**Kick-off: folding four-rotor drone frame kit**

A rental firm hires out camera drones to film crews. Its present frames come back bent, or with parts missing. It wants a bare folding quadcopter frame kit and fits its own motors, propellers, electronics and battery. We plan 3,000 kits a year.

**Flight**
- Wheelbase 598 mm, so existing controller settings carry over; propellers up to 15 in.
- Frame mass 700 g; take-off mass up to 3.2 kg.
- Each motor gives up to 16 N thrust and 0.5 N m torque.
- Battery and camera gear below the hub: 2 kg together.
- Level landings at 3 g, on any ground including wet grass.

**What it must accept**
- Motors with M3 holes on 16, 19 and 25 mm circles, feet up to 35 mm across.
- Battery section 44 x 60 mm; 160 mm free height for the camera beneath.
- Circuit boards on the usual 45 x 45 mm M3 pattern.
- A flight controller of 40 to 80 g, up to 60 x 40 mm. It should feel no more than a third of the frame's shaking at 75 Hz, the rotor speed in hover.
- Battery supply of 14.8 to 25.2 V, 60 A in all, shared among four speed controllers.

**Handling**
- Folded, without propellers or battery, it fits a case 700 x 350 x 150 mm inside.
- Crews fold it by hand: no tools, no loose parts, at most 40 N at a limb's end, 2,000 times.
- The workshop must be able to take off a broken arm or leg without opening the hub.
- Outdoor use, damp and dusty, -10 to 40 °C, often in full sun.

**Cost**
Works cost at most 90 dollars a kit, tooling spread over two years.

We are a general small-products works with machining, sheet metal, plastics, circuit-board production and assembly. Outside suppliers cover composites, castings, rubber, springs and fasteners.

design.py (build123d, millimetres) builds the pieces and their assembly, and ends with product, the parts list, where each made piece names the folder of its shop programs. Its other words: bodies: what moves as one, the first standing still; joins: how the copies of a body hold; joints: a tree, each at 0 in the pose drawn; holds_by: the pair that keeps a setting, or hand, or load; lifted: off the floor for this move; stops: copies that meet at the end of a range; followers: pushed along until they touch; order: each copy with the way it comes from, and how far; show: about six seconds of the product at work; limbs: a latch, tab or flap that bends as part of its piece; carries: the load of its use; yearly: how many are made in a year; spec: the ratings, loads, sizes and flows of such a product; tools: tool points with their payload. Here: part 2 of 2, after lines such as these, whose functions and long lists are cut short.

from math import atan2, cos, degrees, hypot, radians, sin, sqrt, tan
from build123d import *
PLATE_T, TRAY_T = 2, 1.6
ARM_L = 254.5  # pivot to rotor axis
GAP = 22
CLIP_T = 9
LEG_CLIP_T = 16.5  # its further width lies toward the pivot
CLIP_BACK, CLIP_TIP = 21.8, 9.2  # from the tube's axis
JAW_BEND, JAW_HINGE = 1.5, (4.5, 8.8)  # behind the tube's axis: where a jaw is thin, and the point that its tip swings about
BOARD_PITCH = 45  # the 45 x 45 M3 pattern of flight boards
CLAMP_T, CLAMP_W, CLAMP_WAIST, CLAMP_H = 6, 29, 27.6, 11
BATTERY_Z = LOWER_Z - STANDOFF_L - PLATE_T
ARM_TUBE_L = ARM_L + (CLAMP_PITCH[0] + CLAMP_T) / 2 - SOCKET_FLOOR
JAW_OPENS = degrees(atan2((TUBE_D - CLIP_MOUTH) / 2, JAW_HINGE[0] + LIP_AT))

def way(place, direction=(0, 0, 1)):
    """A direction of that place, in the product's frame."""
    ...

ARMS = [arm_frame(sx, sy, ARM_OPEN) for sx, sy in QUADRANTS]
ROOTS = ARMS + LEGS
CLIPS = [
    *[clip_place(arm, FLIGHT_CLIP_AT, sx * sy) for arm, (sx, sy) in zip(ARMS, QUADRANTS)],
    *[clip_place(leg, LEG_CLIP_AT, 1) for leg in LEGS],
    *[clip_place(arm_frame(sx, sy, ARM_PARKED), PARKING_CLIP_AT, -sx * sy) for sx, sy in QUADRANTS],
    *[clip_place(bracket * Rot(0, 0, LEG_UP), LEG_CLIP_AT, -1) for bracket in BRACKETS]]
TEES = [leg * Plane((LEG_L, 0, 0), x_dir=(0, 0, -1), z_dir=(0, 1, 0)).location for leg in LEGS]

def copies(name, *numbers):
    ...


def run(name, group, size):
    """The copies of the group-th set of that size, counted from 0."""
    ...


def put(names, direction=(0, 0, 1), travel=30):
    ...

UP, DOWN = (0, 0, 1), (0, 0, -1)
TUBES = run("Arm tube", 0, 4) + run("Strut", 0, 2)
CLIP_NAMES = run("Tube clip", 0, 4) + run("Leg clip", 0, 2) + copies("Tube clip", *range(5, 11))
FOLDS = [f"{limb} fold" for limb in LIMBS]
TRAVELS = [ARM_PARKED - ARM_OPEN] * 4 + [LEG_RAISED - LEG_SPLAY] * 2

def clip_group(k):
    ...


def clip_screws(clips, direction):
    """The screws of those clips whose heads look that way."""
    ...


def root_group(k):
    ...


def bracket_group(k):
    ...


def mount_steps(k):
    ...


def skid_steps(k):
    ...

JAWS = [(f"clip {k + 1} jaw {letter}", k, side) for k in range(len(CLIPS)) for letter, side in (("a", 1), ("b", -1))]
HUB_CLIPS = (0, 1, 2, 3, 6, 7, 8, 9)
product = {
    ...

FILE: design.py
    "stops": [{"joint": FOLDS[k], "at": at, "between": [tube, CLIP_NAMES[clip]]} for k, tube in enumerate(TUBES) for at, clip in ((0, k), (TRAVELS[k], k + len(TUBES)))],
    "limbs": [
        {"name": name, "of": CLIP_NAMES[k], "at": list((CLIPS[k] * Pos(-JAW_HINGE[0], side * JAW_HINGE[1])).position), "axis": way(CLIPS[k], (0, 0, side)), "range": [0, JAW_OPENS],
         "box": [[-JAW_BEND, min(0, side * GAP), -LEG_CLIP_T], [CLIP_TIP + 1, max(0, side * GAP), CLIP_T]]}
        for name, k, side in JAWS],
    # The tube wedges the jaws open; no finger bends them.
    "followers": [{"joint": name, "between": [name, TUBES[k % len(TUBES)]], "toward": -1} for name, k, side in JAWS],
    # The kit has no drives, supply or cables. The power board takes the buyer's battery (14.8 to 25.2 V, 60 A)
    # on its middle pads and feeds a speed controller (15 A) from each edge; the builder solders these on before the
    # deck closes the hub. Three sleeved motor leads of 3 mm run straight out of each tube, over and under the
    # cross screw and on either side of the pivot sleeve. The battery's plug is the only switch.
    "order": [
        *[clip_group(k) for k in range(len(CLIPS))],
        *[root_group(k) for k in range(len(ROOTS))],
        *[bracket_group(k) for k in range(2)],
        {"group": "deck", "steps": [
            {"put": ["Tray base-1"]}, put(run("Damper", 0, 4)), put(run("Spacer", 1, 4), DOWN), put(run("Spacer nut", 1, 4), UP, 10),
            put("Tray-1"), put("Top plate-1", DOWN), put(run("Spacer screw", 1, 4), DOWN, 10)]},
        {"put": ["Lower plate-1"]},
        put(run("Spacer", 0, 4)), put(run("Spacer screw", 0, 4), DOWN, 10), put("Power board-1"), put(run("Spacer nut", 0, 4), UP, 10),
        *[put(f"@root {k + 1}") for k in range(4)],
        *[put(f"@clip {k + 1}", way(ARMS[k], (1, 0, 0)), ARM_TUBE_L) for k in range(4)],
        *[put(f"@clip {k + 1}") for k in HUB_CLIPS[4:]],
        put(clip_screws(HUB_CLIPS, DOWN), DOWN, 10),
        *[put(f"@bracket {k + 1}", DOWN) for k in range(2)], put(run("Bracket screw", 0, 4)),
        put(run("Standoff", 0, 4), DOWN), put(run("Standoff screw", 0, 4)),
        put("@deck"), put(run("Pivot screw", 0, 4), UP, 40), put(clip_screws(HUB_CLIPS, UP), UP, 20), put(run("Pivot nut", 0, 4), DOWN, 15),
        put("Battery plate-1", DOWN), put(run("Standoff screw", 1, 4), DOWN, 10),
        *[step for k in range(4) for step in mount_steps(k)],
        *[step for k in range(2) for step in skid_steps(k)],
    ],
    "show": [
        {"move": dict(zip(FOLDS[:4], TRAVELS)), "seconds": 1.5},
        {"move": dict(zip(FOLDS[4:], TRAVELS[4:])), "seconds": 1.5},
        {"move": dict.fromkeys(FOLDS[4:], 0), "seconds": 1.5},
        {"move": dict.fromkeys(FOLDS[:4], 0), "seconds": 1.5},
    ],
    "carries": [{"on": ["Battery plate-1"], "newtons": 20}, {"on": ["Tray-1"], "newtons": 1}, {"on": copies("Motor plate", 1, 3, 5, 7), "newtons": 5}],
    "tools": [{"on": "Battery plate-1", "at": [0, 0, BATTERY_Z + PLATE_T], "payload_kg": 2}],
    "spec": {
        "grams": 700,
        "mates": [["Power board-1", f"holes {BOARD_PITCH}"]],
        "loads": [  # full thrust, twice the weight at 3.2 kg; a landing at 3 g
            *[{"on": f"Motor plate-{2 * k + 1}", "newtons": 16, "way": list(UP), "at": list((arm * Pos(ARM_L, 0, CLAMP_H + PLATE_T)).position)} for k, arm in enumerate(ARMS)],
            *[{"on": f"Skid tube-{k + 1}", "newtons": 47, "way": list(UP), "at": list(tee.position)} for k, tee in enumerate(TEES)]],
    },
}
